**Background**
Hobby pilots who film outdoors carry their aircraft to the field in a car boot or on a bicycle. They need a folding camera quadcopter with landing gear, 580 mm between diagonally opposite motors, that is ready to fly soon after unpacking. It is sold nearly complete, with its transmitter.

**Goals**
- Carry one action camera, 59 × 41 × 21 mm and 75 g. Its lens barrel is up to 23 mm across, centred 15 mm from one end and 14 mm from the top.
- Keep the camera level while the craft rolls 40° either way, and let it look straight down.
- Keep the camera at least 70 mm above the ground at every angle it can take.
- Lift at least 1.6 times the flying weight, and fly for at least 5 minutes.
- Fold by hand, without tools and with propellers fitted, to stand in a box 500 × 500 × 350 mm inside.
- Let the owner rebalance the craft for flying with or without the camera.

**Constraints**
- Mass with battery, without camera: 1.8 kg at most.
- Battery: the customer's 11.1 V, 3,300 mAh, 25C pack, 42 × 135 × 22 mm and 270 g, with a T plug.
- It must stand on a 20° slope facing any way, and take 10 N sideways at the ground on one side of the landing gear.
- Use is in dry weather, on grass.
- Volume: 1,500 a year. Factory cost aim: €160 with the transmitter.
- The maker's trade is model-aircraft kits. It has no composite lay-up, and two people assemble everything with hand tools.

---

**Lift and leverage**

1. **Loads.** I take 1.6 kg plus the 75 g camera, which weighs 16.4 N. Lifting 1.6 times that needs 6.6 N a rotor. The motors sit 197 mm beyond the arm hinges. A rotor at full throttle gives up to 8.5 N on a fresh pack, or 1.7 N m at its hinge. I size each hinge for 4 N m, up or down (20 N at the rotor), which leaves a margin for gusts and knocks.

2. **Large, slow propellers.** At 7.5 N a 12 × 4.5 inch propeller needs 49 W in ideal air. A 10 inch one needs 58 W, which costs flight time. The bought motor is wound for 700 rpm/V and gives about 0.11 N m at 8.4 A (8.4 × 9.55/700, less friction), or 69 W at 6,000 rpm, so it drives the propeller directly. Tips of neighbouring rotors stay 104 mm apart. With the commoner 1000 rpm/V winding, rated 12 A, full throttle would draw an estimated 22 A, which may burn out a motor and drop the craft on someone. A cap in the speed controllers' firmware would be lost with a reset or a replacement; the 700 rpm/V winding limits the current by itself. A fresh pack still drives it at about 10 A, over its rating of 8.4 A for 60 s. That stays open: before release it needs a motor rated for 10 A, or a propeller of lower pitch with the lift worked out again. Its heat at full throttle is to be tested; its price and weight are to be checked.

**Getting 714 mm of rotors into a 500 mm box**

3. **Arms fold down.** Folding them sideways puts front and rear arms on the same line: their pivots are 134 mm apart and each arm is 197 mm long. They would need two levels and two sets of parts. Plug-in arms mean reconnecting leads at every outing. Folded down, the motor guard hangs 24 mm above the floor. Each propeller must be turned across its arm, since lengthwise it would reach below the floor, and slanted by 15 to 21° so that neighbours' tips miss each other.

4. **A wedge locks each arm.** A plain pin with 0.1 mm of play, 12.5 mm from the pivot, would let the rotor move 1.6 mm. Instead, a sprung steel cross pin runs up a 7° slope on the arm root's tail. It can run on 2.5 mm to take up 0.3 mm of play. Thrust presses the tail onto the hinge block's floor. A downward 4 N m puts 354 N on the pin (4,000/11.3) and about 180 MPa at its spring seat. Finger and thumb push it back by a button at each end.

5. **Tube arms.** With no lay-up shop, I use stock 16 × 14 mm phenolic laminate tube. An arm tube weighs about 10 g, against 21 g in aluminium. At the socket's mouth the 20 N case gives 21 MPa (20 × 176/166). Keys and pegs set each tube's angle, so assembly needs no jig.

**A centre that is also the wiring**

6. **Two plates, 29 mm apart.** Hinge blocks stand between them. The lower plate is an FR4 circuit board that distributes the power, which saves a hand-made harness. It carries about 41 A: four controllers at 10 A and 1.3 A for the gimbal. The plug is good for 60 A and the pack for 82 A. A short could start a fire, so a 60 A slow-blow fuse lies in the red lead behind the T plug, taped to the plate behind the receiver. Nothing may cut the motors in flight: that takes 41 A, so only a short should blow the fuse, which is to be tested at full lift.

**Landing without tipping or touching the camera**

7. **Fixed skids on the centre.** Legs under the motors would fold away with the arms. Retracting legs add drives that the cost aim cannot carry. Two splayed struts give a 318 mm track, and the skids' rubber caps bear 125 mm ahead of and behind the centre. A 3 mm insulating laminate brace lies under all eight leg screws and shares the legs' bending with the power plate.

8. **Camera height.** The gimbal's axes cross 133 mm above the floor. The camera's farthest corner swings on a 54 mm radius, so it stays 79 mm up and passes 2 mm under the gimbal's mounting plate.

**A steady, balanced camera**

9. **Direct-drive gimbal.** Geared servos have play that shows in the picture. A camera seated 5 mm off balance needs 0.004 N m (0.075 × 9.81 × 0.005); each motor is rated at 0.03 N m. Four rubber balls keep rotor vibration from the gimbal.

10. **One sliding tray carries pack and gimbal.** At its rear stop the craft is about 8 mm tail-heavy. The tray slides 30 mm forward on two rails; balance needs an estimated 21 mm with the camera and 25 mm without. Four screw clamps hold it.

**Leads that must bend**

11. Speed-controller leads cross the hinges with slack, and ties at the plate's edge spare their solder joints. The pack's leads loop at a 16 mm radius to follow the tray. The camera sensor's lead has a slack loop behind the camera's swing. Dry use lets the motors stay unsealed.

**Making 1,500 a year**

- Hinge blocks, arm sockets, motor mounts and their caps, leg brackets, tees, rail hangers, tray clamps and propellers: moulded in PA6-GF30. Most are needed 6,000 times a year, which pays for moulds where milling each would miss the cost aim. They need draft and even walls.
- Centre plates, deck and gimbal board: FR4, routed as boards.
- Arms, struts, skids and rails: sawn laminate tube. Payload tray, brace and motor plates: routed laminate sheet.
- Gimbal: 6061 members milled, covers turned, plates cut from sheet; the lens frame is cut from acetal sheet.
- Skid caps: moulded EPDM rubber. Latch springs: coiled stainless wire.
- Latch pins: turned C45. Latch buttons, deck posts, propeller collets, drive washers and spinners: turned 6061. Collets and spinners of the clockwise rotors have left-hand threads, so that drag tightens them.
- Bought: motors, speed controllers, fuse, flight controller, receiver, transmitter, pack, damping balls, grommets, straps and fasteners.

**Assembly and service**

1. Screw the hinge blocks to the power plate; fit pins, buttons, springs and guide screws.
2. Build the arms, slide them in and bolt their pivots. Solder their power leads to the plate and tie them.
3. Fit rail hangers, leg brackets, brace and deck posts.
4. Tape the fuse to the power plate and solder the battery leads. Stack receiver and flight controller; close with top plate and deck.
5. Build and clamp the legs.
6. Build gimbal and tray, hold them under the body and push the rails through.
7. Fit and strap the pack, then balance. Propellers go on last.

With its clamps eased and its leads unplugged, drawing the rails out frees the whole payload. An arm comes off by its pivot bolt once its tie is cut, its power leads are unsoldered and its signal lead is unplugged.

**Check against the brief**

- 580 mm diagonal: met, 578 at the propeller hubs.
- Camera and lens fit: met; the lens opening is 24 mm.
- Level at 40° of roll, and looking straight down: met, 45° and 90°.
- Camera 70 mm up: met, 79 at worst.
- Lift 1.6 times weight: to be tested; 30 N estimated, 1.8 times.
- 5 minutes: to be tested. Steady hover at about 15 A would use 80% of the pack in 10 minutes; real flying takes more.
- Folded box: met, about 430 × 430 × 298, without tools.
- 1.8 kg: 1.6 estimated, to be weighed.
- Rebalancing: 30 mm of travel against 25 estimated; to be tested.
- 20° slope: met for tipping; with the centre of mass taken at 260 mm high and 8 mm to the rear, it tips at 24° (atan 117/260). The skid caps' grip on grass is to be tested; 0.36 is needed.
- 10 N sideways: to be tested. With the craft's weight it puts 72 MPa in the brace if that carries everything, a thin margin for this laminate; the power plate shares the load.
- Customer's pack: met; its 42 × 22 mm section has 44 mm between the rail hangers and 25 mm under the power plate, its length is open to the rear, and the plug is a T plug.
- €160: not costed. Moulded parts, stock tube, fixed legs and the board used as harness serve it. Prices of the bought parts, transmitter included, and the moulds' share must be added up before release.
- Two people with hand tools: not shown. Six craft a day (1,500 in 250 days) leave 2.7 working hours for each (2 × 8/6); a trial build must be timed against that.
- Ready soon after unpacking: to be timed; four arms are swung out and latched, and the T plug is joined.

Trade-offs I accept: a latch may need a much harder push, an estimated 17 N a button, after a hard lift. The camera's 2 mm clearance leaves no room for a larger one.

design.py (build123d, millimetres) builds the pieces and their assembly, and ends with product, the parts list, where each made piece names the folder of its shop programs. Its other words: bodies: what moves as one, the first standing still; joins: how the copies of a body hold; joints: a tree, each at 0 in the pose drawn; stops: copies that meet at the end of a range; springs: their two ends; cables: drawn only; order: each copy with the way it comes from, and how far; show: about six seconds of the product at work; beside: lies by the product; yearly: how many are made in a year; spec: the ratings, loads, sizes and flows of such a product; drives: what moves each axis; tools: tool points with their payload; balances: it walks, flies, swims or balances. Part 1 of 3:

FILE: design.py
"""Folding 580 mm camera quadcopter with skid landing gear and a two-axis gimbal. The front is -y."""
from functools import cache
from math import cos, radians, sin, tan

from build123d import *


DRAFT, LEAD_IN, EDGE_BREAK = 0.6, 0.5, 0.3
SHUT_OFF = 4  # the lean of faces on which a mould's halves shut
BASE = (Align.CENTER, Align.CENTER, Align.MIN)
SIDES = (1, -1)
M2_CLOSE, M2_CLEAR, M25_CLEAR, M3_CLEAR = 2.2, 2.4, 2.8, 3.2
TAPPER_D, TAPPER_PILOT, TAPPER_DEPTH = 2.2, 1.7, 5.6
TAP_DRILL, TAP_PAST = {2: 1.6, 3: 2.5, 5: 4.2}, 1.5  # a blind hole is drilled so far past its thread
SINK_D = 6.72  # ISO 10642 M3

# Centre plates. A lobe's points are (along its arm, across it).
ARM_ANGLES = (-45, -135, 135, 45)  # front right, front left, rear left, rear right
BOARD_T = 1.6
LOWER_Z = 250
BLOCK_H = 29
BLOCK_Z = LOWER_Z + BOARD_T
TOP_Z = BLOCK_Z + BLOCK_H
TOP_LOBE = ((65, 29.5), (86, 27), (112.5, 19.5), (113.5, 10.5), (107.5, 7))
TOP_NIB = ((66, 9), (71, 3))
TOP_OPENING, TOP_OPENING_FLAT = 44, 27
LOBE_VENTS = (((56.5, 10.5), (60.5, 10.5), (65, 4), (61, 4)), ((66.5, 11), (70.5, 11), (75.5, 4), (71.5, 4)), ((77, 11), (87, 9), (91.5, 4), (82, 4)))
SPARE_HOLES, SPARE_D = ((67.5, 21), (67.5, -21), (53, 0)), 3
LOWER_LOBE = ((56, 30.5), (91, 26.5), (99, 21), (99, 11.4), (83.5, 11.4))
LOWER_EAR, EAR_ROOT_R = ((58, 22), (76, 20)), 4
LOBE_WINDOW, LOBE_WINDOW_X = 14, 66
BRACE_L, BRACE_W, BRACE_T = 146, 38, 3  # carries the legs' bending from ear to ear
DECK_POST_XY, DECK_POST_D, DECK_POST_L, DECK_POST_THREAD = 26, 6, 43, 6
DECK_Z = BLOCK_Z + DECK_POST_L
DECK_EDGE = ((14, 44.5), (8.5, 40), (5, 31.5))
DECK_SLOT_W = 3.2
DECK_SLOTS = (((9, 0), (16, 0)), ((9, -10), (10.5, -19), (19, -28)), ((27, -17), (27, -7)), ((27, -1.5), (27, 9), (21, 16), (15, 18)))
DECK_VENT = ((8, 19), (11.5, 19), (12, 28), (18, 34), (13, 39), (8, 29))
DECK_MID_SLOTS = (((0, -16), (0, -9)), ((0, 9), (0, 16)), ((-3, 23), (3, 23)))
# Solder holes of the power plate, as (plus, minus)
ESC_PADS, ESC_PAD_D = ((43, 26), (51, 26)), 1.8
BATTERY_PADS, BATTERY_PAD_D = ((-38, 36), (-27, 52)), 3  # wide of the pack, which no solder joint may touch
BATTERY_LEAD_D, BATTERY_TIE_X, BATTERY_TIE_W = 4, 14, 8  # a tie round the rear edge takes the plug's pull off each joint
PACK_LEAD_X, PACK_LEAD_Z, PLUG_POLE_X = 17, 7, 3.5  # the pack's leads leave at the corners of its rear end
PACK_LOOP_Y, PACK_LOOP_R = 131, 16  # their loop bends on 3.5 diameters or more over the tray's whole trim
GIMBAL_PADS, GIMBAL_PAD_D = ((13, -56), (8, -56)), 1.1  # ahead of the pack

# Arm hinge: x runs out along the arm from the craft's centre, z up from the power plate
PIVOT_R, PIVOT_H, PIVOT_HOLE = 95, 7.4, 3.1
PIVOT_GRIP, PIVOT_SEAT_D = 30, 6.8  # spot faces for the bolt's head and nut
RISE, FOLD = 3, 93
BLOCK_IN, BLOCK_OUT = 65, 114
CHEEK_GAP, CHEEK_T, BLOCK_WALL = 22.9, 4.4, 4.4  # at the top face
NOSE_Z = 16.5
NOSE_LEAN = (BLOCK_H - NOSE_Z) * tan(radians(SHUT_OFF))  # a cheek's steep edges lean where the mould shuts across the channel
CHEEK_PROFILE = ((BLOCK_OUT, BLOCK_H), (BLOCK_OUT - NOSE_LEAN, NOSE_Z), (103, NOSE_Z), (101.2, 13), (100.6, 4), (98, 0), (76, 0), (BLOCK_IN, 13))
FLOOR_IN, FLOOR_OUT, FLOOR_T = 77, 90, 2.5  # the stop that takes the thrust
BLOCK_SCREW_Y = 13.5
BLOCK_TOP_SCREWS, BLOCK_FOOT_SCREWS = (92, 107.5), (80, 88)
LATCH_R, LATCH_H, LATCH_TRAVEL = 82.5, 16.4, 5
LATCH_D, LATCH_SLOT = 4.95, 5.2
WEDGE, TAKE_UP = 7, 2.5  # the pin locks itself on a slope, and can run on so far to take up 0.3 of play
BUTTON_D, BUTTON_L, LATCH_GRIP = 7.5, 6, 32.2  # finger and thumb push the pin back by a button at each end
STUD_D, STUD_PITCH, STUD_L, STUD_NECK_D, STUD_NECK_L = 3, 0.5, BUTTON_L, 2.3, 1.3
SPRING_SEAT_W, SPRING_SEAT_X, HEAD_FLAT_X = 4.1, 1, 3  # the head's flat shows which way the seat faces
SPRING_D, SPRING_WIRE, SPRING_COILS, SPRING_FREE = 3.8, 0.4, 10, 16
SPRING_FOOT = BLOCK_IN + BLOCK_WALL + 0.15
SPRING_FITTED = LATCH_R - SPRING_SEAT_X - SPRING_FOOT

# Arm: x runs along the tube from the pivot
TUBE_D, TUBE_BORE = 16, 14  # stock 16 x 14 tube
ROD_D, ROD_BORE = 10, 8  # stock 10 x 8 tube
TUBE_FROM, TUBE_TO = -4, 161
SEAT_D, TUBE_PIVOT_HOLE = 16.2, 3.5
# Each tube is clocked by a key in a notch at its root, and clocks and places what is clamped on its far end by a peg in a hole
KEY_W, KEY_L, NOTCH_W, NOTCH_L = 2.8, 2.8, 3, 4.5
PEG_D, PEG_L, PEG_HOLE = 2.9, 1.5, 3.1
SOCKET_D, SOCKET_END, SOCKET_W, SOCKET_BOSS_D = 21, 21, 22.2, 9
TAIL_ROOT, TAIL_L, TAIL_W, TAIL_CORE, TAIL_CORE_AT = 4, 15.5, 14, (3.4, 5.8), (-11.3, 0.7)
SLIT_W, PINCH_W = 2, 8.8
PINCH_X, PINCH_Z, PINCH_R = 16.5, 13.6, 3.6
MOTOR_X = 197

# Motor mount: x from the motor's axis
CLAMP_D, CLAMP_FROM, CLAMP_TO, CLAMP_GAP = 21, -71, -40, 0.6
CLAMP_SCREW_X, CLAMP_SCREW_Y, CLAMP_BOSS_D, CLAMP_BOSS_H = (-65.5, -45), 11.8, 6.6, 3.6
COLLAR_D, COLLAR_TO, CLAMP_RIB_Y, CLAMP_RIB_H = 22.6, -62, 13, 2
HOOD_TO, MOUNT_PEG_X = -32.5, -55
SHOULDER = ((-39.5, 8.6), (-39.5, 11), (-32.5, 20.5), (-28, 20.5), (-28, 17.5), (-33, 11), (-33, 8.6))
GUSSET = ((-44, 8.6), (-44, 13.5), (-36, 15), (-36, 8.6))  # ties each shoulder to the clamp's lug
SHOULDER_TOP, SHOULDER_LOW = 8, 7
GUARD = ((-31.5, 20), (27, 20), (35.5, 13), (38, 0))
GUARD_W, GUARD_TOP, GUARD_LOW = 3.8, 2.5, 4.8
GUARD_FOOT, GUARD_FOOT_D, GUARD_FOOT_LOW = (29.5, 15.5), 4.6, 7.5
PLATE_SCREW_X, PLATE_SCREW_Y, PLATE_BOSS_D = (-23.5, 20), 16, 5
PLATE_FROM, PLATE_TO, PLATE_W, PLATE_SCOOP, CARBON_T = -27, 24, 39, 6, 2
MOTOR_Z = GUARD_TOP + CARBON_T
MOTOR_HOLES, MOTOR_RELIEF = ((8, 0), (-8, 0), (0, 9.5), (0, -9.5)), 7  # 22xx motor base, M3 on 16 and 19

# Outrunners: z from the mounting face
MOTOR_D, MOTOR_FOOT_D, MOTOR_FOOT_H, MOTOR_BASE_H = 27.5, 23.5, 4.5, 6.5
STATOR_D, STATOR_Z, STATOR_TEETH, MAGNETS = 22, 9, 12, 14
BEARING_TUBE_D, BEARING_D, BEARING_W, BEARING_Z = 9, 7, 3, 1.5
SHAFT_D, CAN_Z = 3.17, 7
LIFT_STACK, LIFT_H, LIFT_SHAFT = 12, 28, 40
GIMBAL_STACK, GIMBAL_H, BELL_HOLE_R = 8, 22, 6

# Propeller and adapter: z from the collet's mouth
COLLET_Z = 30.5
COLLET_D, COLLET_CONE, COLLET_L, COLLET_BORE, COLLET_BORE_L = 7.6, 7, 26, 3.175, 10.5  # reamed 1/8 inch, to slip onto the motor's 3.17 shaft by hand
COLLET_LAND, COLLET_PILOT, PILOT_PAST = 1, 3, 0.6
STEM_D, STEM_PITCH, STEM_THREAD = 5, 0.8, 10
COLLET_SLIT_W, COLLET_SLIT_L = 0.6, 9
DRIVER_Z, DRIVER_H, DRIVER_D, DRIVER_NECK_D, DRIVER_RIM = 1.5, 9, 12, 9, 2.5
HUB_Z, HUB_D, HUB_H, HUB_BORE = DRIVER_Z + DRIVER_H, 13.6, 8, 5.1
DRIVER_THROAT = COLLET_LAND + COLLET_CONE * (COLLET_D - HUB_BORE) / (COLLET_D - STEM_D) - DRIVER_Z
SPINNER_D, SPINNER_H, SPINNER_THREAD, TOMMY_D, TOMMY_Z = 12.5, 17.5, 8.5, 2, 14
SPINNER_ARC, SPINNER_NOSE_R = ((SPINNER_D / 2, 4), (3, SPINNER_H - 1.5), 26), 3.8  # from, to, radius
TOMMY_SPOT_D, TOMMY_SPOT_X = 3, 3.2  # a spot face on one side, on which the drill starts square
PROP_R, BLADE_Z, CONING = 152.4, 3.8, 2.5  # 12 x 4.5 inch
# Blade stations: radius, leading edge, trailing edge, angle, thickness
BLADE = ((4.5, 4.6, -4.6, 18, 4.4), (16, 7, -4.2, 25, 4.2), (32, 10, -5, 26, 3.4), (52, 12.8, -8.5, 19.5, 2.6), (76, 14, -10.8, 13.5, 2.2),
         (100, 12.8, -10.4, 10.5, 1.9), (124, 10, -8.4, 8.5, 1.6), (140, 7.4, -6.2, 7.5, 1.35), (PROP_R, 5, -4.4, 7, 1.15))
BLADE_EDGE, BLADE_CAMBER = 0.8, 0.035  # edges as thick as the mould fills
PROP_ANGLES = (86.8, 85.7, 85.9, 83.8)

# Speed controllers and their leads, in the arm's frame
ESC_X, ESC_L, ESC_W, ESC_T, ESC_Z = 49, 45, 24, 11, 9.2
ESC_SIDE, ESC_ROLL = (1, -1, 1, -1), (25, 25, 58, 58)
LEAD_D, TIE_X, ESC_TIE_X = 2.6, 83, 40
# A tie round the power plate's edge keeps the fold from working the solder joints: its place on the lobe, and its leads as (y, z, diameter)
RELIEF_AT, RELIEF_W, RELIEF_LEADS = (SPARE_HOLES[0][0], 23.9), 4.2, ((1, 1.1, 2), (-1, 1.1, 2), (0, 2.6, 1.4))
BULLET_X, BULLET_L, BULLET_D, BULLET_Z, BULLET_PITCH = 120, 22, 4.8, 15.5, 5.8

# Landing gear
TRACK, SPLAY = 318, 22.5
SKID_L, SKID_Z = 270, 9
LEG_X = TRACK / 2 - (LOWER_Z - SKID_Z) * tan(radians(SPLAY))
LEG_L = (LOWER_Z - SKID_Z) / cos(radians(SPLAY))
FLANGE_L, FLANGE_W, FLANGE_T = 28, 38, 3
FLANGE_HOLE_X, FLANGE_HOLE_Y = (-9.5, 9.5), 15
LEG_SOCKET_L, STRUT_TOP, STRUT_FOOT = 36, 7, 6.5
LEG_PINCH_X, LEG_PINCH_Z = -13.6, 31
STRUT_L = round(LEG_L - STRUT_TOP - STRUT_FOOT, 1)
TEE_L, TEE_H, TEE_WALL, TEE_GAP = 46, 29, 2, 0.3
TEE_SCREW, TEE_BOSS_D, TEE_BOSS_H, TEE_CROWN = (12.5, 9.5), 6.6, 4, 7.2
TEE_RIM_W, TEE_RIM_H, TEE_PEG_Y = 2.5, 0.8, 19
CAP_L, CAP_COLLAR, CAP_NOSE_D, CAP_FLOOR, CAP_BORE = 30, 17, 15, 3, 9.7
CAP_NECK_D, CAP_NECK_L, CAP_SHOULDER = 14, 2.5, 5.5

# Rails, tray and battery
RAIL_X, RAIL_FRONT, RAIL_L, RAIL_DROP = 30, -122, 180, 14
RAIL_Z = LOWER_Z - RAIL_DROP
RAIL_PLUG_HEAD, RAIL_PLUG_STEM = 2.5, 8
HANGER_Y = (-42, 42)
HANGER_W, HANGER_T, HANGER_BORE, HANGER_SCREW_X, GROMMET_BORE, GROMMET_LIP = 15.6, 4.4, 12, 5, 9.7, 1.5
# With its four clamps eased, the tray slides forward to trim the craft; the hangers' grommets stop it at both ends
TRIM, CARRIER_T, CARRIER_BORE, CARRIER_DROP, CARRIER_PINCH_X = 30, 6, 10.2, 15, 11
NUT_POCKET_W, NUT_POCKET_H, NUT_POCKET_WALL = 5.2, 2.2, 1.8
CARRIER_REAR = HANGER_Y[1] - HANGER_T / 2 - GROMMET_LIP - CARRIER_T / 2
CARRIER_Y = (TRIM - CARRIER_REAR, CARRIER_REAR)
TRAY_TOP = RAIL_Z - CARRIER_DROP
TRAY_EDGE = ((14, -54), (14, -44), (5, -44), (8, -38), (25, -12), (38.5, -9), (38.5, 41), (28, 54), (28, 108))
TRAY_NOSE_WINDOW, TRAY_VENT, TRAY_SLOT_W = ((0, -40), (12, -4), (-12, -4)), ((10, -24.5), (18, -8)), 3.4
TRAY_WINDOW, TRAY_WINDOW_Y = (20, 22), (26, 70)
BATTERY, BATTERY_Y = (42, 135, 22), 39.5  # 3S 3300 mAh
SPACER_D, STOP_X, STOP_H = 6, 8, 10  # the pack is pushed home against two posts
STRAP_W, STRAP_T = 20, 1
# The pack's strap lies behind the plates and rails, and is lapped under the tray, where a hand pulls its tab
BATTERY_STRAP_Y, BATTERY_STRAP_T, STRAP_TAB = 92, 2, 12
PAD_W, PAD_L, PAD_T, PAD_Y = 22, 14, 4, (5, 48, BATTERY_STRAP_Y)  # foam, higher than the screw heads
RECEIVER, CONTROLLER, STACK_Y = (28, 48, 14), (29, 43, 13), -8
SOCKET_ROW_Y, SERVO_PITCH, RECEIVER_CHANNELS, AERIAL_D = 6, 2.54, 10, 1.2
BATTERY_PLUG_SIZE, GIMBAL_PLUG_SIZE = (13, 7, 26), (5, 3, 18)
FUSE_SIZE, FUSE_Y = (43, 13, 9), 36  # in the red battery lead; it lies across the power plate, clear of the deck posts and hanger screws
TAPE_T, FOAM_T = 1, 2.5

# Gimbal mount
GIMBAL_POSTS, GIMBAL_POST_L = ((16, 2), (-16, 2), (16, 34), (-16, 34)), 10
DAMPER_Y, BALL_X, BALL_Y, DAMPER_T, DAMPER_GAP = 4, 33, 38, 2, 16
DAMPER_LOBE, DAMPER_WAIST_X, DAMPER_WAIST_Y = 7.5, 27, 36
BALL_D, BALL_NECK, BALL_LIP_D, BALL_LIP_T = 16, 8, 13, 2.5
UPPER_DAMPER_Z = TRAY_TOP - CARBON_T - GIMBAL_POST_L - DAMPER_T
LOWER_DAMPER_Z = UPPER_DAMPER_Z - DAMPER_GAP - DAMPER_T
GIMBAL_BOARD, GIMBAL_BOARD_HOLES, GIMBAL_BOARD_Y, GIMBAL_BOARD_DROP = 52, 45, -5, 5
# Its sockets, from its centre: supply, tilt channel, and roll motor, pitch motor and sensor
GIMBAL_INLET, GIMBAL_TILT_SOCKET, GIMBAL_SOCKETS = (8, -20.5), (22.4, -2), ((9.5, 21), (0, 21), (-10, 21))

# Gimbal, level, from the crossing of its axes
GIMBAL_AT, ROLL = (0, -6, 133), 72  # so low that the camera's corner swings clear of the damper plate
MEMBER_T, BAR_W, EDGE_SCREW, EDGE_THREAD = 4, 16, 4.5, 6
DISC_D, RING_D, RING_BORE, RING_PCD, RING_Z = 24, 36, 28.4, 32.2, 5.5
COVER_Z, COVER_FLOOR, COVER_THREAD, COVER_CHAMFER = RING_Z + MEMBER_T, 1.5, 5, 1
BRACKET_X, SEAT_DROP, ROLL_BAR_Y = 11, 18.5, 31  # so that cradle and camera balance about both axes
PITCH_MOTOR_X, ROLL_MOTOR_Y = BRACKET_X + MEMBER_T, ROLL_BAR_Y + MEMBER_T
PITCH_ARM_X = PITCH_MOTOR_X + RING_Z + MEMBER_T / 2
HANGER_REACH = LOWER_DAMPER_Z - GIMBAL_AT[2]
CAMERA_W, CAMERA_H, CAMERA_DEPTH = 59, 41, 21  # an action camera of the common size
SHELF_FROM, SHELF_W, SHELF_T, SHELF_EYE_X = -44, 33, 3, 2
LENS_X, LENS_Z = BRACKET_X - 15, CAMERA_H - SEAT_DROP - 14  # its lens, from the end at the bracket and from its top
LENS_FRAME, LENS_HOLE, LENS_FRAME_T = (29, 38), 24, 2  # for a lens barrel of up to 23
SENSOR_X, SENSOR = -35.5, (15, 20, 1.6)
SENSOR_LOOP, SENSOR_LOOP_R = (-20, 32, 39), 8  # slack in its lead, behind the camera's swing, for full roll and pitch together

RADIO_AT, RADIO_TURN = (-20, -243), -3.7
RADIO_W, RADIO_L, RADIO_CORNER, RADIO_SEAM, RADIO_RIM, RADIO_FACE = 182, 158, 19, 18, 45, 50
STICK_X, STICK_Y, WELL_D = 56, 41, 52
SCREEN, SCREEN_Y = (101, 61), -34
POD_Y, POD_END, POD_Z = 62, 99, 57
RADIO_EYE, RADIO_ENTER, RADIO_RECESS = (0, 36), (65, -22), 1.2
POD_TRIM, STICK_TRIM, SLIDER_DEPTH = (18.5, 29), (47, 7), 2.5
RADIO_SCREWS = [(s * (STICK_X + x), STICK_Y + y) for s in SIDES for x, y in ((23.5, 22), (23.5, -22), (-24, -22))]


# ---------------------------------------------------------------- outlines and places

def turned(point, angle):
    c, s = cos(radians(angle)), sin(radians(angle))
    return (point[0] * c - point[1] * s, point[0] * s + point[1] * c)


def both_sides(half):
    """Points on the +y side of the x axis, completed by their mirror images."""
    return [(x, -y) for x, y in half if y] + list(half[::-1])


def on_lobes(points):
    return [turned(p, a) for a in ARM_ANGLES for p in points]


def quartered(x, y):
    return [(x, -y), (-x, -y), (-x, y), (x, y)]


def rounded(points, radius):
    face = Face(Wire.make_polygon(points))
    face = face if face.normal_at().Z > 0 else Face(Wire.make_polygon(points[::-1]))
    return face.fillet_2d(radius, face.vertices()) if radius else face


def drafted(face, height, angle=1.0):
    """A wall that rises or hangs from a face on z = 0, and narrows away from it."""
    wall = Solid.extrude(face, (0, 0, height))
    sides = [f for f in wall.faces() if abs(f.normal_at().Z) < 0.5]
    return wall.draft(sides, Plane.XY, angle if height > 0 else -angle)


def slot(path, width):
    return Face(Wire.make_polygon(path, close=False).offset_2d(width / 2))


def corners_at(sketch, points):
    return [v for v in sketch.vertices() if any((Vector(v) - Vector(p)).length < 0.01 for p in points)]


def star(lobe, ear):
    """Four lobes, with an ear between them on the left and on the right."""
    right = [turned(p, -45) for p in both_sides(lobe)] + both_sides(ear) + [turned(p, 45) for p in both_sides(lobe)]
    return right + [turned(p, 180) for p in right]


BLOCK_TOP_HOLES = [(x, s * BLOCK_SCREW_Y) for x in BLOCK_TOP_SCREWS for s in SIDES]
BLOCK_FOOT_HOLES = [(x, s * BLOCK_SCREW_Y) for x in BLOCK_FOOT_SCREWS for s in SIDES]
CLAMP_HOLES = [(x, s * CLAMP_SCREW_Y) for x in CLAMP_SCREW_X for s in SIDES]
PLATE_HOLES = [(x, s * PLATE_SCREW_Y) for x in PLATE_SCREW_X for s in SIDES]
FLANGE_HOLES = [(x, s * FLANGE_HOLE_Y) for x in FLANGE_HOLE_X for s in SIDES]
LEG_HOLES = [turned((LEG_X + x, y), a) for a in (0, 180) for x, y in FLANGE_HOLES]
DECK_HOLES = quartered(DECK_POST_XY, DECK_POST_XY)
HANGER_HOLES = [(s * RAIL_X + k * HANGER_SCREW_X, y) for y in HANGER_Y for s in SIDES for k in SIDES]
CARRIER_HOLES = [(s * RAIL_X + k * HANGER_SCREW_X, y) for y in CARRIER_Y for s in SIDES for k in SIDES]
STOP_HOLES = [(s * STOP_X, BATTERY_Y - (BATTERY[1] + SPACER_D) / 2) for s in SIDES]
BATTERY_TIE_Y = turned(LOWER_LOBE[0], 45)[1] - BATTERY_TIE_W / 2
BATTERY_TIE_HOLES = [(s * BATTERY_TIE_X, BATTERY_TIE_Y - BATTERY_TIE_W / 2 - 0.8) for s in SIDES]
ESC_PAD_HOLES = [[quartered(*pad)[i] for pad in ESC_PADS] for i in range(4)]
BALL_HOLES = [(x, y + DAMPER_Y) for x, y in quartered(BALL_X, BALL_Y)]
GIMBAL_BOARD_SCREWS = [(x, y + GIMBAL_BOARD_Y) for x, y in quartered(GIMBAL_BOARD_HOLES / 2, GIMBAL_BOARD_HOLES / 2)]
GIMBAL_HANGER_HOLES = [(GIMBAL_AT[0] + s * EDGE_SCREW, GIMBAL_AT[1] + ROLL_MOTOR_Y + RING_Z + MEMBER_T / 2) for s in SIDES]
RING_HOLES = [turned((RING_PCD / 2, 0), 45 + 90 * k) for k in range(4)]
BELL_HOLES = [(s * BELL_HOLE_R, 0) for s in SIDES]
DISC_HOLES = MOTOR_HOLES[:2]
TEE_SEATS = [(s * TEE_SCREW[0], TEE_SCREW[1], TEE_BOSS_H) for s in SIDES] + [(0, 0, TEE_CROWN)]
SHELF_HOLES = [(BRACKET_X + MEMBER_T / 2, s * EDGE_SCREW) for s in SIDES]


# ---------------------------------------------------------------- centre

def make_power_plate():
    with BuildPart() as plate:
        with BuildSketch() as outline:
            add(rounded(lower_outline(), 0))
            fillet(corners_at(outline, quartered(*LOWER_EAR[0])), EAR_ROOT_R)
            fillet(corners_at(outline, lower_outline()), 1.5)
            with PolarLocations(LOBE_WINDOW_X, len(ARM_ANGLES), ARM_ANGLES[0]):
                RectangleRounded(LOBE_WINDOW, LOBE_WINDOW, 3, mode=Mode.SUBTRACT)
            for d, places in power_plate_holes() + power_plate_pads():
                with Locations(*places):
                    Circle(d / 2, mode=Mode.SUBTRACT)
        extrude(amount=BOARD_T)
    return plate.part


def lower_outline():
    """The lobes are forked for the folded arms; the side ears carry the legs."""
    front = [turned(p, -45) for p in both_sides(LOWER_LOBE)][:-1]
    right = front + both_sides(LOWER_EAR) + [(x, -y) for x, y in front[::-1]]
    return right + [turned(p, 180) for p in right]


def power_plate_holes():
    return [(M2_CLEAR, on_lobes(BLOCK_FOOT_HOLES) + HANGER_HOLES), (M3_CLEAR, DECK_HOLES + LEG_HOLES), (SPARE_D, on_lobes(SPARE_HOLES[:2]) + BATTERY_TIE_HOLES)]


def power_plate_pads():
    return [(ESC_PAD_D, sum(ESC_PAD_HOLES, [])), (BATTERY_PAD_D, BATTERY_PADS), (GIMBAL_PAD_D, GIMBAL_PADS)]


def make_leg_brace():
    """Lies on the power plate, under all eight leg screws."""
    with BuildPart() as brace:
        with BuildSketch():
            RectangleRounded(BRACE_L, BRACE_W, 3)
            with Locations(*LEG_HOLES):
                Circle(M3_CLEAR / 2, mode=Mode.SUBTRACT)
        extrude(amount=BRACE_T)
    return brace.part


def make_top_plate():
    opening = [turned(p, a) for a in (0, 90, 180, 270) for p in both_sides([(TOP_OPENING, TOP_OPENING_FLAT)])]
    with BuildPart() as plate:
        with BuildSketch():
            add(rounded(star(TOP_LOBE, TOP_NIB), 1.5))
            add(rounded(opening, 4), mode=Mode.SUBTRACT)
            add([rounded([turned((x, s * y), a) for x, y in vent], 0.8) for vent in LOBE_VENTS for s in SIDES for a in ARM_ANGLES], mode=Mode.SUBTRACT)
            with Locations(*on_lobes(BLOCK_TOP_HOLES)):
                Circle(M2_CLEAR / 2, mode=Mode.SUBTRACT)
            with Locations(*on_lobes(SPARE_HOLES)):
                Circle(SPARE_D / 2, mode=Mode.SUBTRACT)
        extrude(amount=BOARD_T)
    return plate.part


def make_deck():
    notch = list(DECK_EDGE) + [(-x, y) for x, y in DECK_EDGE[::-1]]
    with BuildPart() as deck:
        with BuildSketch():
            add(rounded([turned(p, a) for a in (0, 90, 180, 270) for p in notch], 1.5))
            add([slot([(s * x, y) for x, y in path], DECK_SLOT_W) for path in DECK_SLOTS for s in SIDES], mode=Mode.SUBTRACT)
            add([slot(path, DECK_SLOT_W) for path in DECK_MID_SLOTS], mode=Mode.SUBTRACT)
            add([rounded([(s * x, y) for x, y in DECK_VENT], 1) for s in SIDES], mode=Mode.SUBTRACT)
            with Locations((0, 0), *DECK_HOLES):
                Circle(M3_CLEAR / 2, mode=Mode.SUBTRACT)
        extrude(amount=BOARD_T)
    return deck.part


def make_deck_post():
    with BuildPart() as post:
        Cylinder(DECK_POST_D / 2, DECK_POST_L, align=BASE)
        chamfer(post.edges().filter_by(GeomType.CIRCLE), EDGE_BREAK)
        with Locations((0, 0, 0), (0, 0, DECK_POST_L - DECK_POST_THREAD)):
            Cylinder(1.5, DECK_POST_THREAD, align=BASE, mode=Mode.SUBTRACT)
        with Locations((0, 0, DECK_POST_THREAD), (0, 0, DECK_POST_L - DECK_POST_THREAD - TAP_PAST)):
            Cylinder(TAP_DRILL[3] / 2, TAP_PAST, align=BASE, mode=Mode.SUBTRACT)
    return post.part


# ---------------------------------------------------------------- arm hinge

def block_channel():
    """The room between the cheeks, down to the floor and past it on both sides. The folded socket lies in the floor's hollow edge."""
    far = BLOCK_OUT + 5
    with BuildPart() as channel:
        with BuildSketch(Plane.XY.offset(BLOCK_H)):
            with Locations(((BLOCK_IN + BLOCK_WALL + far) / 2, 0)):
                RectangleRounded(far - BLOCK_IN - BLOCK_WALL, CHEEK_GAP, 1.5)
        extrude(amount=-BLOCK_H, taper=DRAFT)
        with BuildSketch():
            with Locations(((FLOOR_IN + FLOOR_OUT) / 2, 0)):
                Rectangle(FLOOR_OUT - FLOOR_IN, 2 * CHEEK_GAP)
            with Locations((PIVOT_R, 0)):
                Circle(SOCKET_D / 2, mode=Mode.SUBTRACT)
        extrude(amount=FLOOR_T, mode=Mode.SUBTRACT)
    return channel.part


def block_cross_holes(side):
    """One cheek's pivot hole with its spot face, and the slot whose roof the latch pin bears on."""
    with BuildPart() as holes:
        with BuildSketch(Plane.XZ):
            with Locations((PIVOT_R, PIVOT_H)):
                Circle(PIVOT_HOLE / 2)
            with Locations((LATCH_R + (TAKE_UP - LATCH_TRAVEL) / 2, LATCH_H - (LATCH_SLOT - LATCH_D) / 2)):
                SlotCenterToCenter(LATCH_TRAVEL + TAKE_UP, LATCH_SLOT)
        extrude(amount=-side * CHEEK_GAP)
        with BuildSketch(Plane.XZ.offset(-side * PIVOT_GRIP / 2)):
            with Locations((PIVOT_R, PIVOT_H)):
                Circle(PIVOT_SEAT_D / 2)
        extrude(amount=-side * CHEEK_T)
    return holes.part


def block_side():
    """The cheeks' outline, right across the block."""
    with BuildPart() as side:
        with BuildSketch(Plane.XZ):
            add(rounded([(BLOCK_IN - 1, BLOCK_H), *CHEEK_PROFILE, (BLOCK_IN - 1, CHEEK_PROFILE[-1][1] + 1)], 0))
        extrude(amount=CHEEK_GAP, both=True)
    return side.part


def make_hinge_block():
    with BuildPart() as block:
        with BuildSketch(Plane.XY.offset(BLOCK_H)):
            with Locations(((BLOCK_IN + BLOCK_OUT) / 2, 0)):
                RectangleRounded(BLOCK_OUT - BLOCK_IN, CHEEK_GAP + 2 * CHEEK_T, 1.5)
        extrude(amount=-BLOCK_H, taper=DRAFT)
        add(block_side(), mode=Mode.INTERSECT)
        add(block_channel(), mode=Mode.SUBTRACT)
        for s in SIDES:
            add(block_cross_holes(s), mode=Mode.SUBTRACT)
        with Locations(*[(x, y, BLOCK_H - TAPPER_DEPTH) for x, y in BLOCK_TOP_HOLES], *BLOCK_FOOT_HOLES):
            Cylinder(TAPPER_PILOT / 2, TAPPER_DEPTH, align=BASE, mode=Mode.SUBTRACT)
        with BuildSketch(Plane.YZ.offset(BLOCK_IN)):  # for the screw that guides the spring
            with Locations((0, LATCH_H)):
                Circle(TAPPER_PILOT / 2)
        extrude(amount=2 * BLOCK_WALL, mode=Mode.SUBTRACT)
    return block.part


def seat_key():
    """Stands on a seat's shoulder at x = 0, on the +z side of the tube's axis, and points to the seat's mouth."""
    with BuildPart() as key:
        with BuildSketch(Plane.XY.offset(TUBE_BORE / 2 - LEAD_IN)):
            add(rounded(both_sides([(0, KEY_W / 2), (KEY_L - LEAD_IN, KEY_W / 2), (KEY_L, KEY_W / 2 - LEAD_IN)]), 0))
        extrude(amount=(SOCKET_D - TUBE_BORE) / 2)
    return key.part


def socket_hollow():
    """The tube's seat round its key, the cored dome behind it and the clamping slit."""
    r, ledge = SEAT_D / 2, TUBE_BORE / 2 - 0.7
    with BuildPart() as hollow:
        with BuildSketch():
            add(rounded([(TUBE_FROM - 3.5, 0), (TUBE_FROM - 3.5, 2.5), (TUBE_FROM, ledge), (TUBE_FROM, r), (SOCKET_END - LEAD_IN, r), (SOCKET_END, r + LEAD_IN),
                         (SOCKET_END, 0)], 0))
        revolve(axis=Axis.X)
        with Locations((TUBE_FROM, 0, 0)):
            add(seat_key(), mode=Mode.SUBTRACT)
        with Locations((SOCKET_END, 0, 0)):
            Box(SOCKET_END - SOCKET_BOSS_D / 2 - 2, SLIT_W, PINCH_Z + PINCH_R + 1, align=(Align.MAX, Align.CENTER, Align.MIN))
    return hollow.part


def tail_top(x):
    """The height of the slope under the latch pin, from the pivot."""
    return LATCH_H - PIVOT_H - LATCH_D / 2 / cos(radians(WEDGE)) + (x + PIVOT_R - LATCH_R) * tan(radians(WEDGE))


def make_root_socket():
    """Its tail is wedged between the block's floor and the latch pin."""
    r, low = SOCKET_D / 2, FLOOR_T - PIVOT_H
    tail = [turned(p, -RISE) for p in ((-TAIL_ROOT, low), (-TAIL_ROOT, tail_top(-TAIL_ROOT)), (-TAIL_L, tail_top(-TAIL_L)), (-TAIL_L, low))]
    ear = [(PINCH_X - PINCH_R - 3, r - 3), (SOCKET_END + 2, r - 3), (SOCKET_END + 2, PINCH_Z + PINCH_R), (PINCH_X - PINCH_R, PINCH_Z + PINCH_R)]
    boss, cheek = SOCKET_BOSS_D / 2, SOCKET_W / 2
    with BuildPart() as socket:
        with BuildSketch():
            add(rounded(both_sides([(0, cheek), (boss - LEAD_IN, cheek), (boss, cheek - LEAD_IN), (boss + 0.2, 0)]), 0))
        revolve(axis=Axis.Y)
        Sphere(r)
        with BuildSketch(Plane.YZ):
            Circle(r)
        extrude(amount=SOCKET_END)
        with BuildSketch(Plane.XZ):
            add(rounded(tail, 0.8))
        extrude(amount=TAIL_W / 2, both=True, taper=DRAFT)
        with BuildSketch(Plane.XZ):
            add(rounded(ear, 1.5))
        extrude(amount=PINCH_W / 2, both=True, taper=1)
        split(bisect_by=Plane.YZ.offset(SOCKET_END), keep=Keep.BOTTOM)
        add(socket_hollow(), mode=Mode.SUBTRACT)
        with BuildSketch(Plane.XZ):
            Circle(PIVOT_HOLE / 2)
            with Locations((PINCH_X, PINCH_Z)):
                Circle(M25_CLEAR / 2)
        extrude(amount=SOCKET_W, both=True, mode=Mode.SUBTRACT)
        with BuildSketch(Plane.XZ):
            with Locations(TAIL_CORE_AT):
                RectangleRounded(*TAIL_CORE, 1)
        extrude(amount=SOCKET_W / 2, both=True, taper=-DRAFT, mode=Mode.SUBTRACT)
    return socket.part


def make_latch_pin():
    """Along z, with its spring seat at z = 0. Its head is one button; the other is screwed onto its stud."""
    half, r, stud = LATCH_GRIP / 2, LATCH_D / 2, STUD_D / 2
    head, tip = -half - BUTTON_L, half + STUD_L
    with BuildPart() as pin:
        with BuildSketch(Plane.XZ):
            add(rounded([(0, head), (BUTTON_D / 2 - EDGE_BREAK, head), (BUTTON_D / 2, head + EDGE_BREAK), (BUTTON_D / 2, -half), (r, -half),
                         (r, half - EDGE_BREAK), (r - EDGE_BREAK, half), (STUD_NECK_D / 2, half), (STUD_NECK_D / 2, half + STUD_NECK_L), (stud, half + STUD_NECK_L),
                         (stud, tip - EDGE_BREAK), (stud - EDGE_BREAK, tip), (0, tip)], 0))
        revolve(axis=Axis.Z)
        with Locations((-SPRING_SEAT_X, 0, 0)):
            Box(LATCH_D, LATCH_D, SPRING_SEAT_W, align=(Align.MAX, Align.CENTER, Align.CENTER), mode=Mode.SUBTRACT)
        split(bisect_by=Plane.YZ.offset(-HEAD_FLAT_X))
    return pin.part


def make_latch_button():
    """Its knurled rim is drawn plain"""
    with BuildPart() as button:
        Cylinder(BUTTON_D / 2, BUTTON_L, align=BASE)
        chamfer(button.edges().filter_by(GeomType.CIRCLE), EDGE_BREAK)
        Cylinder(STUD_D / 2, BUTTON_L, align=BASE, mode=Mode.SUBTRACT)
    return button.part


def make_sleeve(outside, bore, length):
    with BuildPart() as sleeve:
        with BuildSketch():
            Circle(outside / 2)
            Circle(bore / 2, mode=Mode.SUBTRACT)
        extrude(amount=length)
    return sleeve.part


def make_latch_spring():
    return make_sleeve(SPRING_D, SPRING_D - 2 * SPRING_WIRE, SPRING_FITTED)


# ---------------------------------------------------------------- arm

def make_arm_tube():
    with BuildPart() as tube:
        with BuildSketch(Plane.YZ.offset(TUBE_FROM)):
            Circle(TUBE_D / 2)
            Circle(TUBE_BORE / 2, mode=Mode.SUBTRACT)
        extrude(amount=TUBE_TO - TUBE_FROM)
        Cylinder(TUBE_PIVOT_HOLE / 2, TUBE_D, rotation=(90, 0, 0), mode=Mode.SUBTRACT)
        with BuildSketch():
            with Locations((TUBE_FROM, 0)):
                SlotOverall(2 * NOTCH_L, NOTCH_W)
            with Locations((MOTOR_X + MOUNT_PEG_X, 0)):
                Circle(PEG_HOLE / 2)
        extrude(amount=TUBE_D, mode=Mode.SUBTRACT)
    return tube.part


def seat_peg():
    """Hangs from the crown of a half bore whose axis is at z = 0."""
    with BuildPart() as peg:
        with Locations((0, 0, TUBE_D / 2 - PEG_L)):
            Cylinder(PEG_D / 2, PEG_L + 1, align=BASE)
        chamfer(peg.edges().sort_by(Axis.Z)[0], EDGE_BREAK)
    return peg.part


def half_barrel(start, end, d, axis=Axis.X):
    """The upper half of a clamp barrel along x, with drafted ends."""
    lean = d / 2 * tan(radians(1.5))
    with BuildPart() as barrel:
        with BuildSketch():
            add(rounded([(start, 0), (end, 0), (end - lean, d / 2), (start + lean, d / 2)], 0))
        revolve(axis=axis, revolution_arc=180)
    return barrel.part


def clamp_bosses():
    with BuildSketch() as bosses:
        with Locations(*[(x, 0) for x in CLAMP_SCREW_X]):
            SlotCenterToCenter(2 * CLAMP_SCREW_Y, CLAMP_BOSS_D, rotation=90)
    return bosses.sketch


def clamp_shell(end, face):
    """Half of the tube clamp, with its collar, screw bosses and side ribs. face: the height of its split face."""
    with BuildPart() as shell:
        add([half_barrel(CLAMP_FROM, end, CLAMP_D), half_barrel(CLAMP_FROM, COLLAR_TO, COLLAR_D)])
        extrude(clamp_bosses(), amount=face + CLAMP_BOSS_H, taper=1)
        add(drafted(rounded(both_sides([(x, CLAMP_RIB_Y) for x in CLAMP_SCREW_X]), 0), face + CLAMP_RIB_H))
    return shell.part


def make_motor_mount():
    """Upper half of the tube clamp, flaring into a guard loop that carries the motor plate."""
    inner = [(GUARD[0][0], GUARD[0][1] - GUARD_W), (25.5, GUARD[1][1] - GUARD_W), (32.2, 11), (GUARD[-1][0] - GUARD_W, 0)]
    with BuildPart() as mount:
        loop = rounded(both_sides(GUARD) + both_sides(inner)[::-1], 1.2)
        add([drafted(loop, GUARD_TOP), drafted(loop, -GUARD_LOW)])
        for s in SIDES:
            shoulder = rounded([(x, s * y) for x, y in SHOULDER], 0.8)
            add([drafted(shoulder, SHOULDER_TOP), drafted(shoulder, -SHOULDER_LOW), drafted(rounded([(x, s * y) for x, y in GUSSET], 0), CLAMP_BOSS_H)])
        with Locations(*PLATE_HOLES):
            add([drafted(Face(Wire.make_circle(PLATE_BOSS_D / 2)), height) for height in (GUARD_TOP, -GUARD_LOW)])
        with Locations(*both_sides([GUARD_FOOT])):
            add([drafted(Face(Wire.make_circle(GUARD_FOOT_D / 2)), height) for height in (GUARD_TOP, -GUARD_FOOT_LOW)])
        add(clamp_shell(HOOD_TO, 0))
        with BuildSketch(Plane.XY.offset(CLAMP_D / 2 + 0.3)):  # flat on the crown
            with Locations((MOUNT_PEG_X, 0)):
                RectangleRounded(9, 6, 1)
        extrude(amount=-1.5)
        with BuildSketch(Plane.YZ.offset(CLAMP_FROM - 1)):
            Circle(TUBE_D / 2)
        extrude(amount=HOOD_TO - CLAMP_FROM + 3, mode=Mode.SUBTRACT)
        with Locations((MOUNT_PEG_X, 0)):
            add(seat_peg())
        with Locations(*CLAMP_HOLES):
            Cylinder(M25_CLEAR / 2, CLAMP_D, mode=Mode.SUBTRACT)
        with Locations(*[(x, y, CLAMP_BOSS_H) for x, y in CLAMP_HOLES]):
            Cone(2.5, 2.6, 4, align=BASE, mode=Mode.SUBTRACT)
        with Locations(*[(x, y, GUARD_TOP - TAPPER_DEPTH) for x, y in PLATE_HOLES]):
            Cylinder(TAPPER_PILOT / 2, TAPPER_DEPTH, align=BASE, mode=Mode.SUBTRACT)
    return mount.part


def make_mount_cap():
    """Lower half of the tube clamp, drawn back up; it stands off the mount so that the screws squeeze the tube."""
    with BuildPart() as cap:
        add(clamp_shell(CLAMP_TO, CLAMP_GAP))
        with BuildSketch(Plane.YZ.offset(CLAMP_FROM - 1)):
            Circle(TUBE_D / 2)
        extrude(amount=CLAMP_TO - CLAMP_FROM + 2, mode=Mode.SUBTRACT)
        split(bisect_by=Plane.XY.offset(CLAMP_GAP))
        with Locations(*CLAMP_HOLES):
            Cylinder(M25_CLEAR / 2, CLAMP_D, mode=Mode.SUBTRACT)
        with BuildSketch(Plane.XY.offset(CLAMP_GAP + CLAMP_BOSS_H)):  # a flat that keeps each nut from turning
            with Locations(*CLAMP_HOLES):
                Rectangle(CLAMP_BOSS_D, 5.2)
        extrude(amount=4, taper=-1, mode=Mode.SUBTRACT)
    return cap.part


def make_motor_plate():
    edge, neck = PLATE_W / 2, PLATE_SCREW_Y - 3.5
    with BuildPart() as plate:
        with BuildSketch() as outline:
            with BuildLine():
                Polyline((PLATE_FROM, neck), (PLATE_FROM, edge), (PLATE_TO, edge), (PLATE_TO, neck))
                ThreePointArc((PLATE_TO, neck), (PLATE_TO - PLATE_SCOOP, 0), (PLATE_TO, -neck))
                Polyline((PLATE_TO, -neck), (PLATE_TO, -edge), (PLATE_FROM, -edge), (PLATE_FROM, -neck))
                ThreePointArc((PLATE_FROM, -neck), (PLATE_FROM + PLATE_SCOOP, 0), (PLATE_FROM, neck))
            make_face()
            fillet(outline.vertices(), 2.5)
            Circle(MOTOR_RELIEF / 2, mode=Mode.SUBTRACT)
            with Locations(*MOTOR_HOLES):
                Circle(M3_CLEAR / 2, mode=Mode.SUBTRACT)
            with Locations(*PLATE_HOLES):
                Circle(M2_CLEAR / 2, mode=Mode.SUBTRACT)
        extrude(amount=CARBON_T)
    return plate.part


# ---------------------------------------------------------------- propeller and adapter

def blade_line(station, hand, lift=0.0, fullness=0.0):
    """Five points along a blade section from its trailing to its leading edge: the camber line, or a face on either side of it."""
    r, lead, trail, angle, thick = station
    chord, points = lead - trail, []
    for f, swell in ((0, 0), (0.3, 0.55), (0.62, 0.98), (0.86, 0.8), (1, 0)):
        y = trail + f * chord
        z = BLADE_Z + (r - BLADE[0][0]) * tan(radians(CONING)) + (y - (lead + trail) / 2) * tan(radians(angle)) + 4 * f * (1 - f) * BLADE_CAMBER * chord
        points.append((r, hand * y, z + lift + fullness * swell * (thick - BLADE_EDGE) / 2))
    return points


def make_propeller(hand):
    """hand 1 turns anticlockwise seen from above, -1 clockwise."""
    sections = []
    for station in BLADE:
        back, face = blade_line(station, hand, BLADE_EDGE / 2, 1), blade_line(station, hand, -BLADE_EDGE / 2, -1)
        with BuildLine() as section:
            Spline(*back)
            Line(back[-1], face[-1])
            Spline(*face[::-1])
            Line(face[0], back[0])
        sections.append(Face(section.wire()))
    with BuildPart() as propeller:
        blade = loft(sections)
        add(blade.rotate(Axis.Z, 180))
        hub = Face(Wire.make_circle(HUB_D / 2))
        with Locations((0, 0, BLADE_Z)):
            add([drafted(hub, HUB_H - BLADE_Z), drafted(hub, -BLADE_Z)])
        Cylinder(HUB_BORE / 2, HUB_H, align=BASE, mode=Mode.SUBTRACT)
    return propeller.part


def make_propeller_cw():
    return make_propeller(-1)


def make_propeller_ccw():
    return make_propeller(1)


def make_collet():
    with BuildPart() as collet:
        with BuildSketch(Plane.XZ):
            add(rounded([(COLLET_BORE / 2, LEAD_IN), (COLLET_BORE / 2 + LEAD_IN, 0), (COLLET_D / 2, 0), (COLLET_D / 2, COLLET_LAND), (STEM_D / 2, COLLET_LAND + COLLET_CONE),
                         (STEM_D / 2, COLLET_L - LEAD_IN), (STEM_D / 2 - LEAD_IN, COLLET_L), (0, COLLET_L), (0, COLLET_BORE_L), (COLLET_BORE / 2, COLLET_BORE_L)], 0))
        revolve(axis=Axis.Z)
        Cylinder(COLLET_PILOT / 2, COLLET_BORE_L + PILOT_PAST, align=BASE, mode=Mode.SUBTRACT)
        Box(COLLET_D, COLLET_SLIT_W, COLLET_SLIT_L, align=BASE, mode=Mode.SUBTRACT)
    return collet.part


def collet_radius(z):
    return COLLET_D / 2 - (COLLET_D - STEM_D) / 2 * (z - COLLET_LAND) / COLLET_CONE


def make_drive_washer():
    """The spinner draws the collet into its cone, which shuts the collet on the shaft."""
    with BuildPart() as washer:
        with BuildSketch(Plane.XZ):
            add(rounded([(collet_radius(DRIVER_Z), 0), (DRIVER_NECK_D / 2, 0), (DRIVER_NECK_D / 2, DRIVER_H - DRIVER_RIM - (DRIVER_D - DRIVER_NECK_D) / 2),
                         (DRIVER_D / 2, DRIVER_H - DRIVER_RIM), (DRIVER_D / 2, DRIVER_H),
                         (HUB_BORE / 2, DRIVER_H), (HUB_BORE / 2, DRIVER_THROAT)], 0))
        revolve(axis=Axis.Z)
    return washer.part


def make_spinner():
    start, end, radius = SPINNER_ARC
    with BuildPart() as spinner:
        with BuildSketch(Plane.XZ):
            with BuildLine():
                Polyline((0, SPINNER_H), (0, 0), (SPINNER_D / 2, 0), start)
                RadiusArc(start, end, -radius)
                RadiusArc(end, (0, SPINNER_H), -SPINNER_NOSE_R)
            make_face()
        revolve(axis=Axis.Z)
        Cylinder(STEM_D / 2, SPINNER_THREAD, align=BASE, mode=Mode.SUBTRACT)
        Cylinder(TAP_DRILL[STEM_D] / 2, SPINNER_THREAD + TAP_PAST, align=BASE, mode=Mode.SUBTRACT)
        with Locations((0, 0, TOMMY_Z)):
            Cylinder(TOMMY_D / 2, SPINNER_D, rotation=(0, 90, 0), mode=Mode.SUBTRACT)
        with BuildSketch(Plane.YZ.offset(TOMMY_SPOT_X)):
            with Locations((0, TOMMY_Z)):
                Circle(TOMMY_SPOT_D / 2)
        extrude(amount=SPINNER_D / 2, mode=Mode.SUBTRACT)
    return spinner.part


# ---------------------------------------------------------------- landing gear

LEG_FRAME = Plane(origin=(0, 0, 0), x_dir=(cos(radians(SPLAY)), 0, -sin(radians(SPLAY))), z_dir=(sin(radians(SPLAY)), 0, cos(radians(SPLAY))))


def leg_hollow():
    """The strut's seat round its key, the narrower bore above the ledge that it stands against, and the clamping slit."""
    with BuildPart() as hollow:
        with Locations((0, 0, -LEG_SOCKET_L)):
            Cylinder(SEAT_D / 2, LEG_SOCKET_L - STRUT_TOP, align=BASE)
            Cone(SEAT_D / 2 + LEAD_IN, SEAT_D / 2, LEAD_IN, align=BASE)
            Box(-LEG_PINCH_X + PINCH_R + 1, SLIT_W, LEG_SOCKET_L / 2, align=(Align.MAX, Align.CENTER, Align.MIN))
        with Locations((0, 0, -STRUT_TOP)):
            Cone(TUBE_BORE / 2 - 0.7, TUBE_BORE / 2 - 1, 2 * STRUT_TOP, align=BASE)
            add(seat_key(), rotation=(0, 90, 0), mode=Mode.SUBTRACT)
        split(bisect_by=LEG_FRAME, keep=Keep.BOTTOM)
    return hollow.part

def leg_moulding():
    """The strut runs down -z."""
    thick = FLANGE_T + (FLANGE_HOLE_Y - 2) * tan(radians(DRAFT))
    flange = [turned((s * FLANGE_L / 2, z), -SPLAY) for s, z in ((-1, 1), (-1, -thick), (1, -thick), (1, 1))]
    ear = [(-SOCKET_D / 2 + 2, -LEG_SOCKET_L - 2), (-SOCKET_D / 2 + 2, PINCH_R + 3 - LEG_PINCH_Z), (LEG_PINCH_X - PINCH_R, PINCH_R - LEG_PINCH_Z),
           (LEG_PINCH_X - PINCH_R, -LEG_SOCKET_L - 2)]
    with BuildPart() as bracket:
        with BuildSketch(Plane.XZ):
            add(rounded(flange, 0))
        extrude(amount=FLANGE_W / 2, both=True, taper=DRAFT)
        with BuildSketch(LEG_FRAME):
            RectangleRounded(FLANGE_L + 0.5, FLANGE_W, 3)
        extrude(amount=-2 * FLANGE_T, mode=Mode.INTERSECT)
        with Locations((0, 0, -LEG_SOCKET_L)):
            Cylinder(SOCKET_D / 2, LEG_SOCKET_L + STRUT_TOP, align=BASE)
        with BuildSketch(Plane.XZ):
            add(rounded(ear, 1.5))
        extrude(amount=PINCH_W / 2, both=True, taper=1)
        split(bisect_by=LEG_FRAME, keep=Keep.BOTTOM)
        split(bisect_by=Plane.XY.offset(-LEG_SOCKET_L))
        add(leg_hollow(), mode=Mode.SUBTRACT)
        with Locations((LEG_PINCH_X, 0, -LEG_PINCH_Z)):
            Cylinder(M25_CLEAR / 2, 2 * PINCH_W, rotation=(90, 0, 0), mode=Mode.SUBTRACT)
    return bracket.part


def make_leg_bracket():
    with BuildPart() as bracket:
        add(leg_moulding())
        with BuildSketch(LEG_FRAME):
            with Locations(*FLANGE_HOLES):
                Circle(M3_CLEAR / 2)
        extrude(amount=-FLANGE_T - 1, mode=Mode.SUBTRACT)
    return bracket.part


def make_strut():
    with BuildPart() as strut:
        add(make_sleeve(TUBE_D, TUBE_BORE, STRUT_L))
        with BuildSketch(Plane.YZ):
            with Locations((0, STRUT_L)):
                SlotOverall(2 * NOTCH_L, NOTCH_W, rotation=90)
        extrude(amount=TUBE_D, mode=Mode.SUBTRACT)
        with Locations((0, 0, TEE_PEG_Y - STRUT_FOOT)):
            Cylinder(PEG_HOLE / 2, 2 * TUBE_D, rotation=(0, 90, 0), mode=Mode.SUBTRACT)
    return strut.part


def make_skid():
    with BuildPart() as skid:
        Cylinder(ROD_D / 2, SKID_L)
        Cylinder(ROD_BORE / 2, SKID_L, mode=Mode.SUBTRACT)
        Cylinder(M25_CLEAR / 2, ROD_D, rotation=(0, 90, 0), mode=Mode.SUBTRACT)
    return skid.part


def make_rail():
    return make_sleeve(ROD_D, ROD_BORE, RAIL_L)


def tee_hollow():
    with BuildPart() as hollow:
        Cylinder(ROD_D / 2, TEE_L, rotation=(0, 90, 0))
        with BuildSketch(Plane.XZ.offset(-STRUT_FOOT)):
            Circle(TUBE_D / 2)
        extrude(amount=STRUT_FOOT - TEE_H)
        with Locations((0, TEE_PEG_Y)):
            add(seat_peg(), mode=Mode.SUBTRACT)
    return hollow.part


def make_tee_half():
    """Two of these, face to face, squeeze the skid (along x) and the strut (along y)."""
    x, y = TEE_SCREW
    with BuildPart() as tee:
        add(half_barrel(1 - TEE_L / 2, TEE_L / 2 - 1, ROD_D + 2 * TEE_WALL))
        add(half_barrel(STRUT_FOOT - 2.5, TEE_H - 1, TUBE_D + 2 * TEE_WALL).rotate(Axis.Z, 90))
        rim = 2 * (TEE_WALL + TEE_RIM_H)
        add([half_barrel(TEE_L / 2 - TEE_RIM_W, TEE_L / 2, ROD_D + rim).rotate(Axis.Z, a) for a in (0, 180)])
        add(half_barrel(TEE_H - TEE_RIM_W, TEE_H, TUBE_D + rim).rotate(Axis.Z, 90))
        with BuildSketch():
            add(rounded([(x + 8, 3), (x + 8, 6), (8, y + 11), (-8, y + 11), (-x - 8, 6), (-x - 8, 3)], 1))
        extrude(amount=TEE_GAP + TEE_WALL)
        with BuildSketch():
            with Locations((0, y)):
                SlotCenterToCenter(2 * x, TEE_BOSS_D)
        extrude(amount=TEE_BOSS_H, taper=1)
        Cone(TEE_BOSS_D / 2 + 0.2, TEE_BOSS_D / 2, TEE_CROWN, align=BASE)
        add(tee_hollow(), mode=Mode.SUBTRACT)
        split(bisect_by=Plane.XY.offset(TEE_GAP))
        with Locations(*[p[:2] for p in TEE_SEATS]):
            Cylinder(M25_CLEAR / 2, TUBE_D, mode=Mode.SUBTRACT)
        with Locations(*TEE_SEATS):
            Cone(3, 3.1, 5, align=BASE, mode=Mode.SUBTRACT)
    return tee.part


def make_skid_cap():
    """Its mouth is at z = 0."""
    r = SKID_Z
    with BuildPart() as cap:
        with BuildSketch(Plane.XZ) as profile:
            add(rounded([(0, 0), (CAP_NECK_D / 2, 0), (CAP_NECK_D / 2, CAP_NECK_L), (r, CAP_SHOULDER), (r, CAP_COLLAR), (CAP_NOSE_D / 2, CAP_COLLAR + 2),
                         (CAP_NOSE_D / 2, CAP_L), (0, CAP_L)], 0))
            fillet(profile.vertices().group_by(Axis.Y)[-1].sort_by(Axis.X)[-1], 4)
        revolve(axis=Axis.Z)
        Cylinder(CAP_BORE / 2, CAP_L - CAP_FLOOR, align=BASE, mode=Mode.SUBTRACT)
        Cone(CAP_BORE / 2 + LEAD_IN, CAP_BORE / 2, LEAD_IN, align=BASE, mode=Mode.SUBTRACT)
    return cap.part


# ---------------------------------------------------------------- rails and tray

def make_rail_hanger():
    """The rail runs along z; the foot faces +y."""
    with BuildPart() as hanger:
        with BuildSketch():
            Circle(HANGER_W / 2)
            with Locations((0, RAIL_DROP / 2)):
                Rectangle(HANGER_W, RAIL_DROP)
            Circle(HANGER_BORE / 2, mode=Mode.SUBTRACT)
        extrude(amount=HANGER_T / 2, both=True)
        with BuildSketch(Plane.XZ.offset(-RAIL_DROP)):
            with Locations((HANGER_SCREW_X, 0), (-HANGER_SCREW_X, 0)):
                Circle(TAPPER_PILOT / 2)
        extrude(amount=TAPPER_DEPTH, mode=Mode.SUBTRACT)
    return hanger.part


def make_tray_clamp():
    """The rail runs along z; the foot faces +y. A screw draws the slit ear shut; a pocket keeps its nut from turning."""
    ear, reach = PINCH_W / 2, CARRIER_PINCH_X + NUT_POCKET_W / 2 + NUT_POCKET_WALL
    with BuildPart() as clamp:
        with BuildSketch():
            Circle(HANGER_W / 2)
            add(rounded([(0, ear), (0, -ear - NUT_POCKET_H), (reach, -ear - NUT_POCKET_H), (reach, ear)], 0.8))
            with Locations((CARRIER_PINCH_X, -ear)):
                Rectangle(NUT_POCKET_W, NUT_POCKET_H, align=(Align.CENTER, Align.MAX), mode=Mode.SUBTRACT)
        extrude(amount=CARRIER_T / 2, both=True)
        with BuildSketch():
            Rectangle(HANGER_W, CARRIER_DROP, align=(Align.CENTER, Align.MIN))
        extrude(amount=HANGER_T / 2, both=True)
        Cylinder(CARRIER_BORE / 2, CARRIER_T, mode=Mode.SUBTRACT)
        for face in (Plane.XY, Plane.YX):
            with Locations(face.offset(CARRIER_T / 2 - LEAD_IN)):
                Cone(CARRIER_BORE / 2, CARRIER_BORE / 2 + LEAD_IN, LEAD_IN, align=BASE, mode=Mode.SUBTRACT)
        Box(reach, SLIT_W, CARRIER_T, align=(Align.MIN, Align.CENTER, Align.CENTER), mode=Mode.SUBTRACT)
        with Locations((CARRIER_PINCH_X, 0)):
            Cylinder(M25_CLEAR / 2, PINCH_W, rotation=(90, 0, 0), mode=Mode.SUBTRACT)
        with BuildSketch(Plane.XZ.offset(-CARRIER_DROP)):
            with Locations((HANGER_SCREW_X, 0), (-HANGER_SCREW_X, 0)):
                Circle(TAPPER_PILOT / 2)
        extrude(amount=TAPPER_DEPTH, mode=Mode.SUBTRACT)
    return clamp.part


def make_payload_tray():
    with BuildPart() as tray:
        with BuildSketch():
            add(rounded([*TRAY_EDGE, *((-x, y) for x, y in TRAY_EDGE[::-1])], 1.6))
            add([slot([(s * x, y) for x, y in TRAY_VENT], TRAY_SLOT_W) for s in SIDES], mode=Mode.SUBTRACT)
            add(rounded(TRAY_NOSE_WINDOW, 1.6), mode=Mode.SUBTRACT)
            with Locations(*[(0, y) for y in TRAY_WINDOW_Y]):
                RectangleRounded(*TRAY_WINDOW, 5, mode=Mode.SUBTRACT)
            with Locations((0, BATTERY_STRAP_Y)), GridLocations(BATTERY[0] + BATTERY_STRAP_T, 0, 2, 1):
                SlotCenterToCenter(STRAP_W, TRAY_SLOT_W, rotation=90, mode=Mode.SUBTRACT)
            with Locations(*CARRIER_HOLES):
                Circle(M2_CLEAR / 2, mode=Mode.SUBTRACT)
            with Locations(*GIMBAL_POSTS, *STOP_HOLES):
                Circle(M3_CLEAR / 2, mode=Mode.SUBTRACT)
        extrude(amount=CARBON_T)
    return tray.part


# ---------------------------------------------------------------- gimbal

def damper_outline():
    """Four round lobes joined by hollow sides."""
    side, end = turned((DAMPER_LOBE, 0), -25), turned((DAMPER_LOBE, 0), 112)
    tip = turned((DAMPER_LOBE, 0), 45)
    a, b, c = [(BALL_X + x, BALL_Y + y) for x, y in (side, tip, end)]
    with BuildSketch() as outline:
        with BuildLine():
            for s in SIDES:
                ThreePointArc((s * a[0], -a[1]), (s * DAMPER_WAIST_X, 0), (s * a[0], a[1]))
                ThreePointArc((-c[0], s * c[1]), (0, s * DAMPER_WAIST_Y), (c[0], s * c[1]))
                for k in SIDES:
                    ThreePointArc(*[(s * x, k * y) for x, y in (a, b, c)])
        make_face()
    return outline.sketch.moved(Location((0, DAMPER_Y)))


def make_damper_plate(holes, windows):
    with BuildPart() as plate:
        with BuildSketch():
            add(damper_outline())
            for d, places in [(BALL_NECK, BALL_HOLES), *holes, *windows]:
                with Locations(*places):
                    Circle(d / 2, mode=Mode.SUBTRACT)
        extrude(amount=DAMPER_T)
    return plate.part


def make_upper_damper_plate():
    return make_damper_plate([(M3_CLEAR, [*GIMBAL_POSTS, *GIMBAL_BOARD_SCREWS])], [(22, [(0, 13)]), (12, [(0, -20)])])


def make_lower_damper_plate():
    return make_damper_plate([(M2_CLEAR, GIMBAL_HANGER_HOLES)], [(24, [(0, 15)]), (18, [(0, -14)]), (12, [(16, 1), (-16, 1)])])


def member_outline(head_d, reach):
    """A gimbal member: a round head at the origin and a bar along +y."""
    with BuildSketch() as outline:
        Circle(head_d / 2)
        Rectangle(BAR_W, reach, align=(Align.CENTER, Align.MIN))
        fillet([v for v in outline.vertices() if abs(abs(v.X) - BAR_W / 2) < 0.01 and v.Y < reach - 0.01], 3.5)
    return outline.sketch
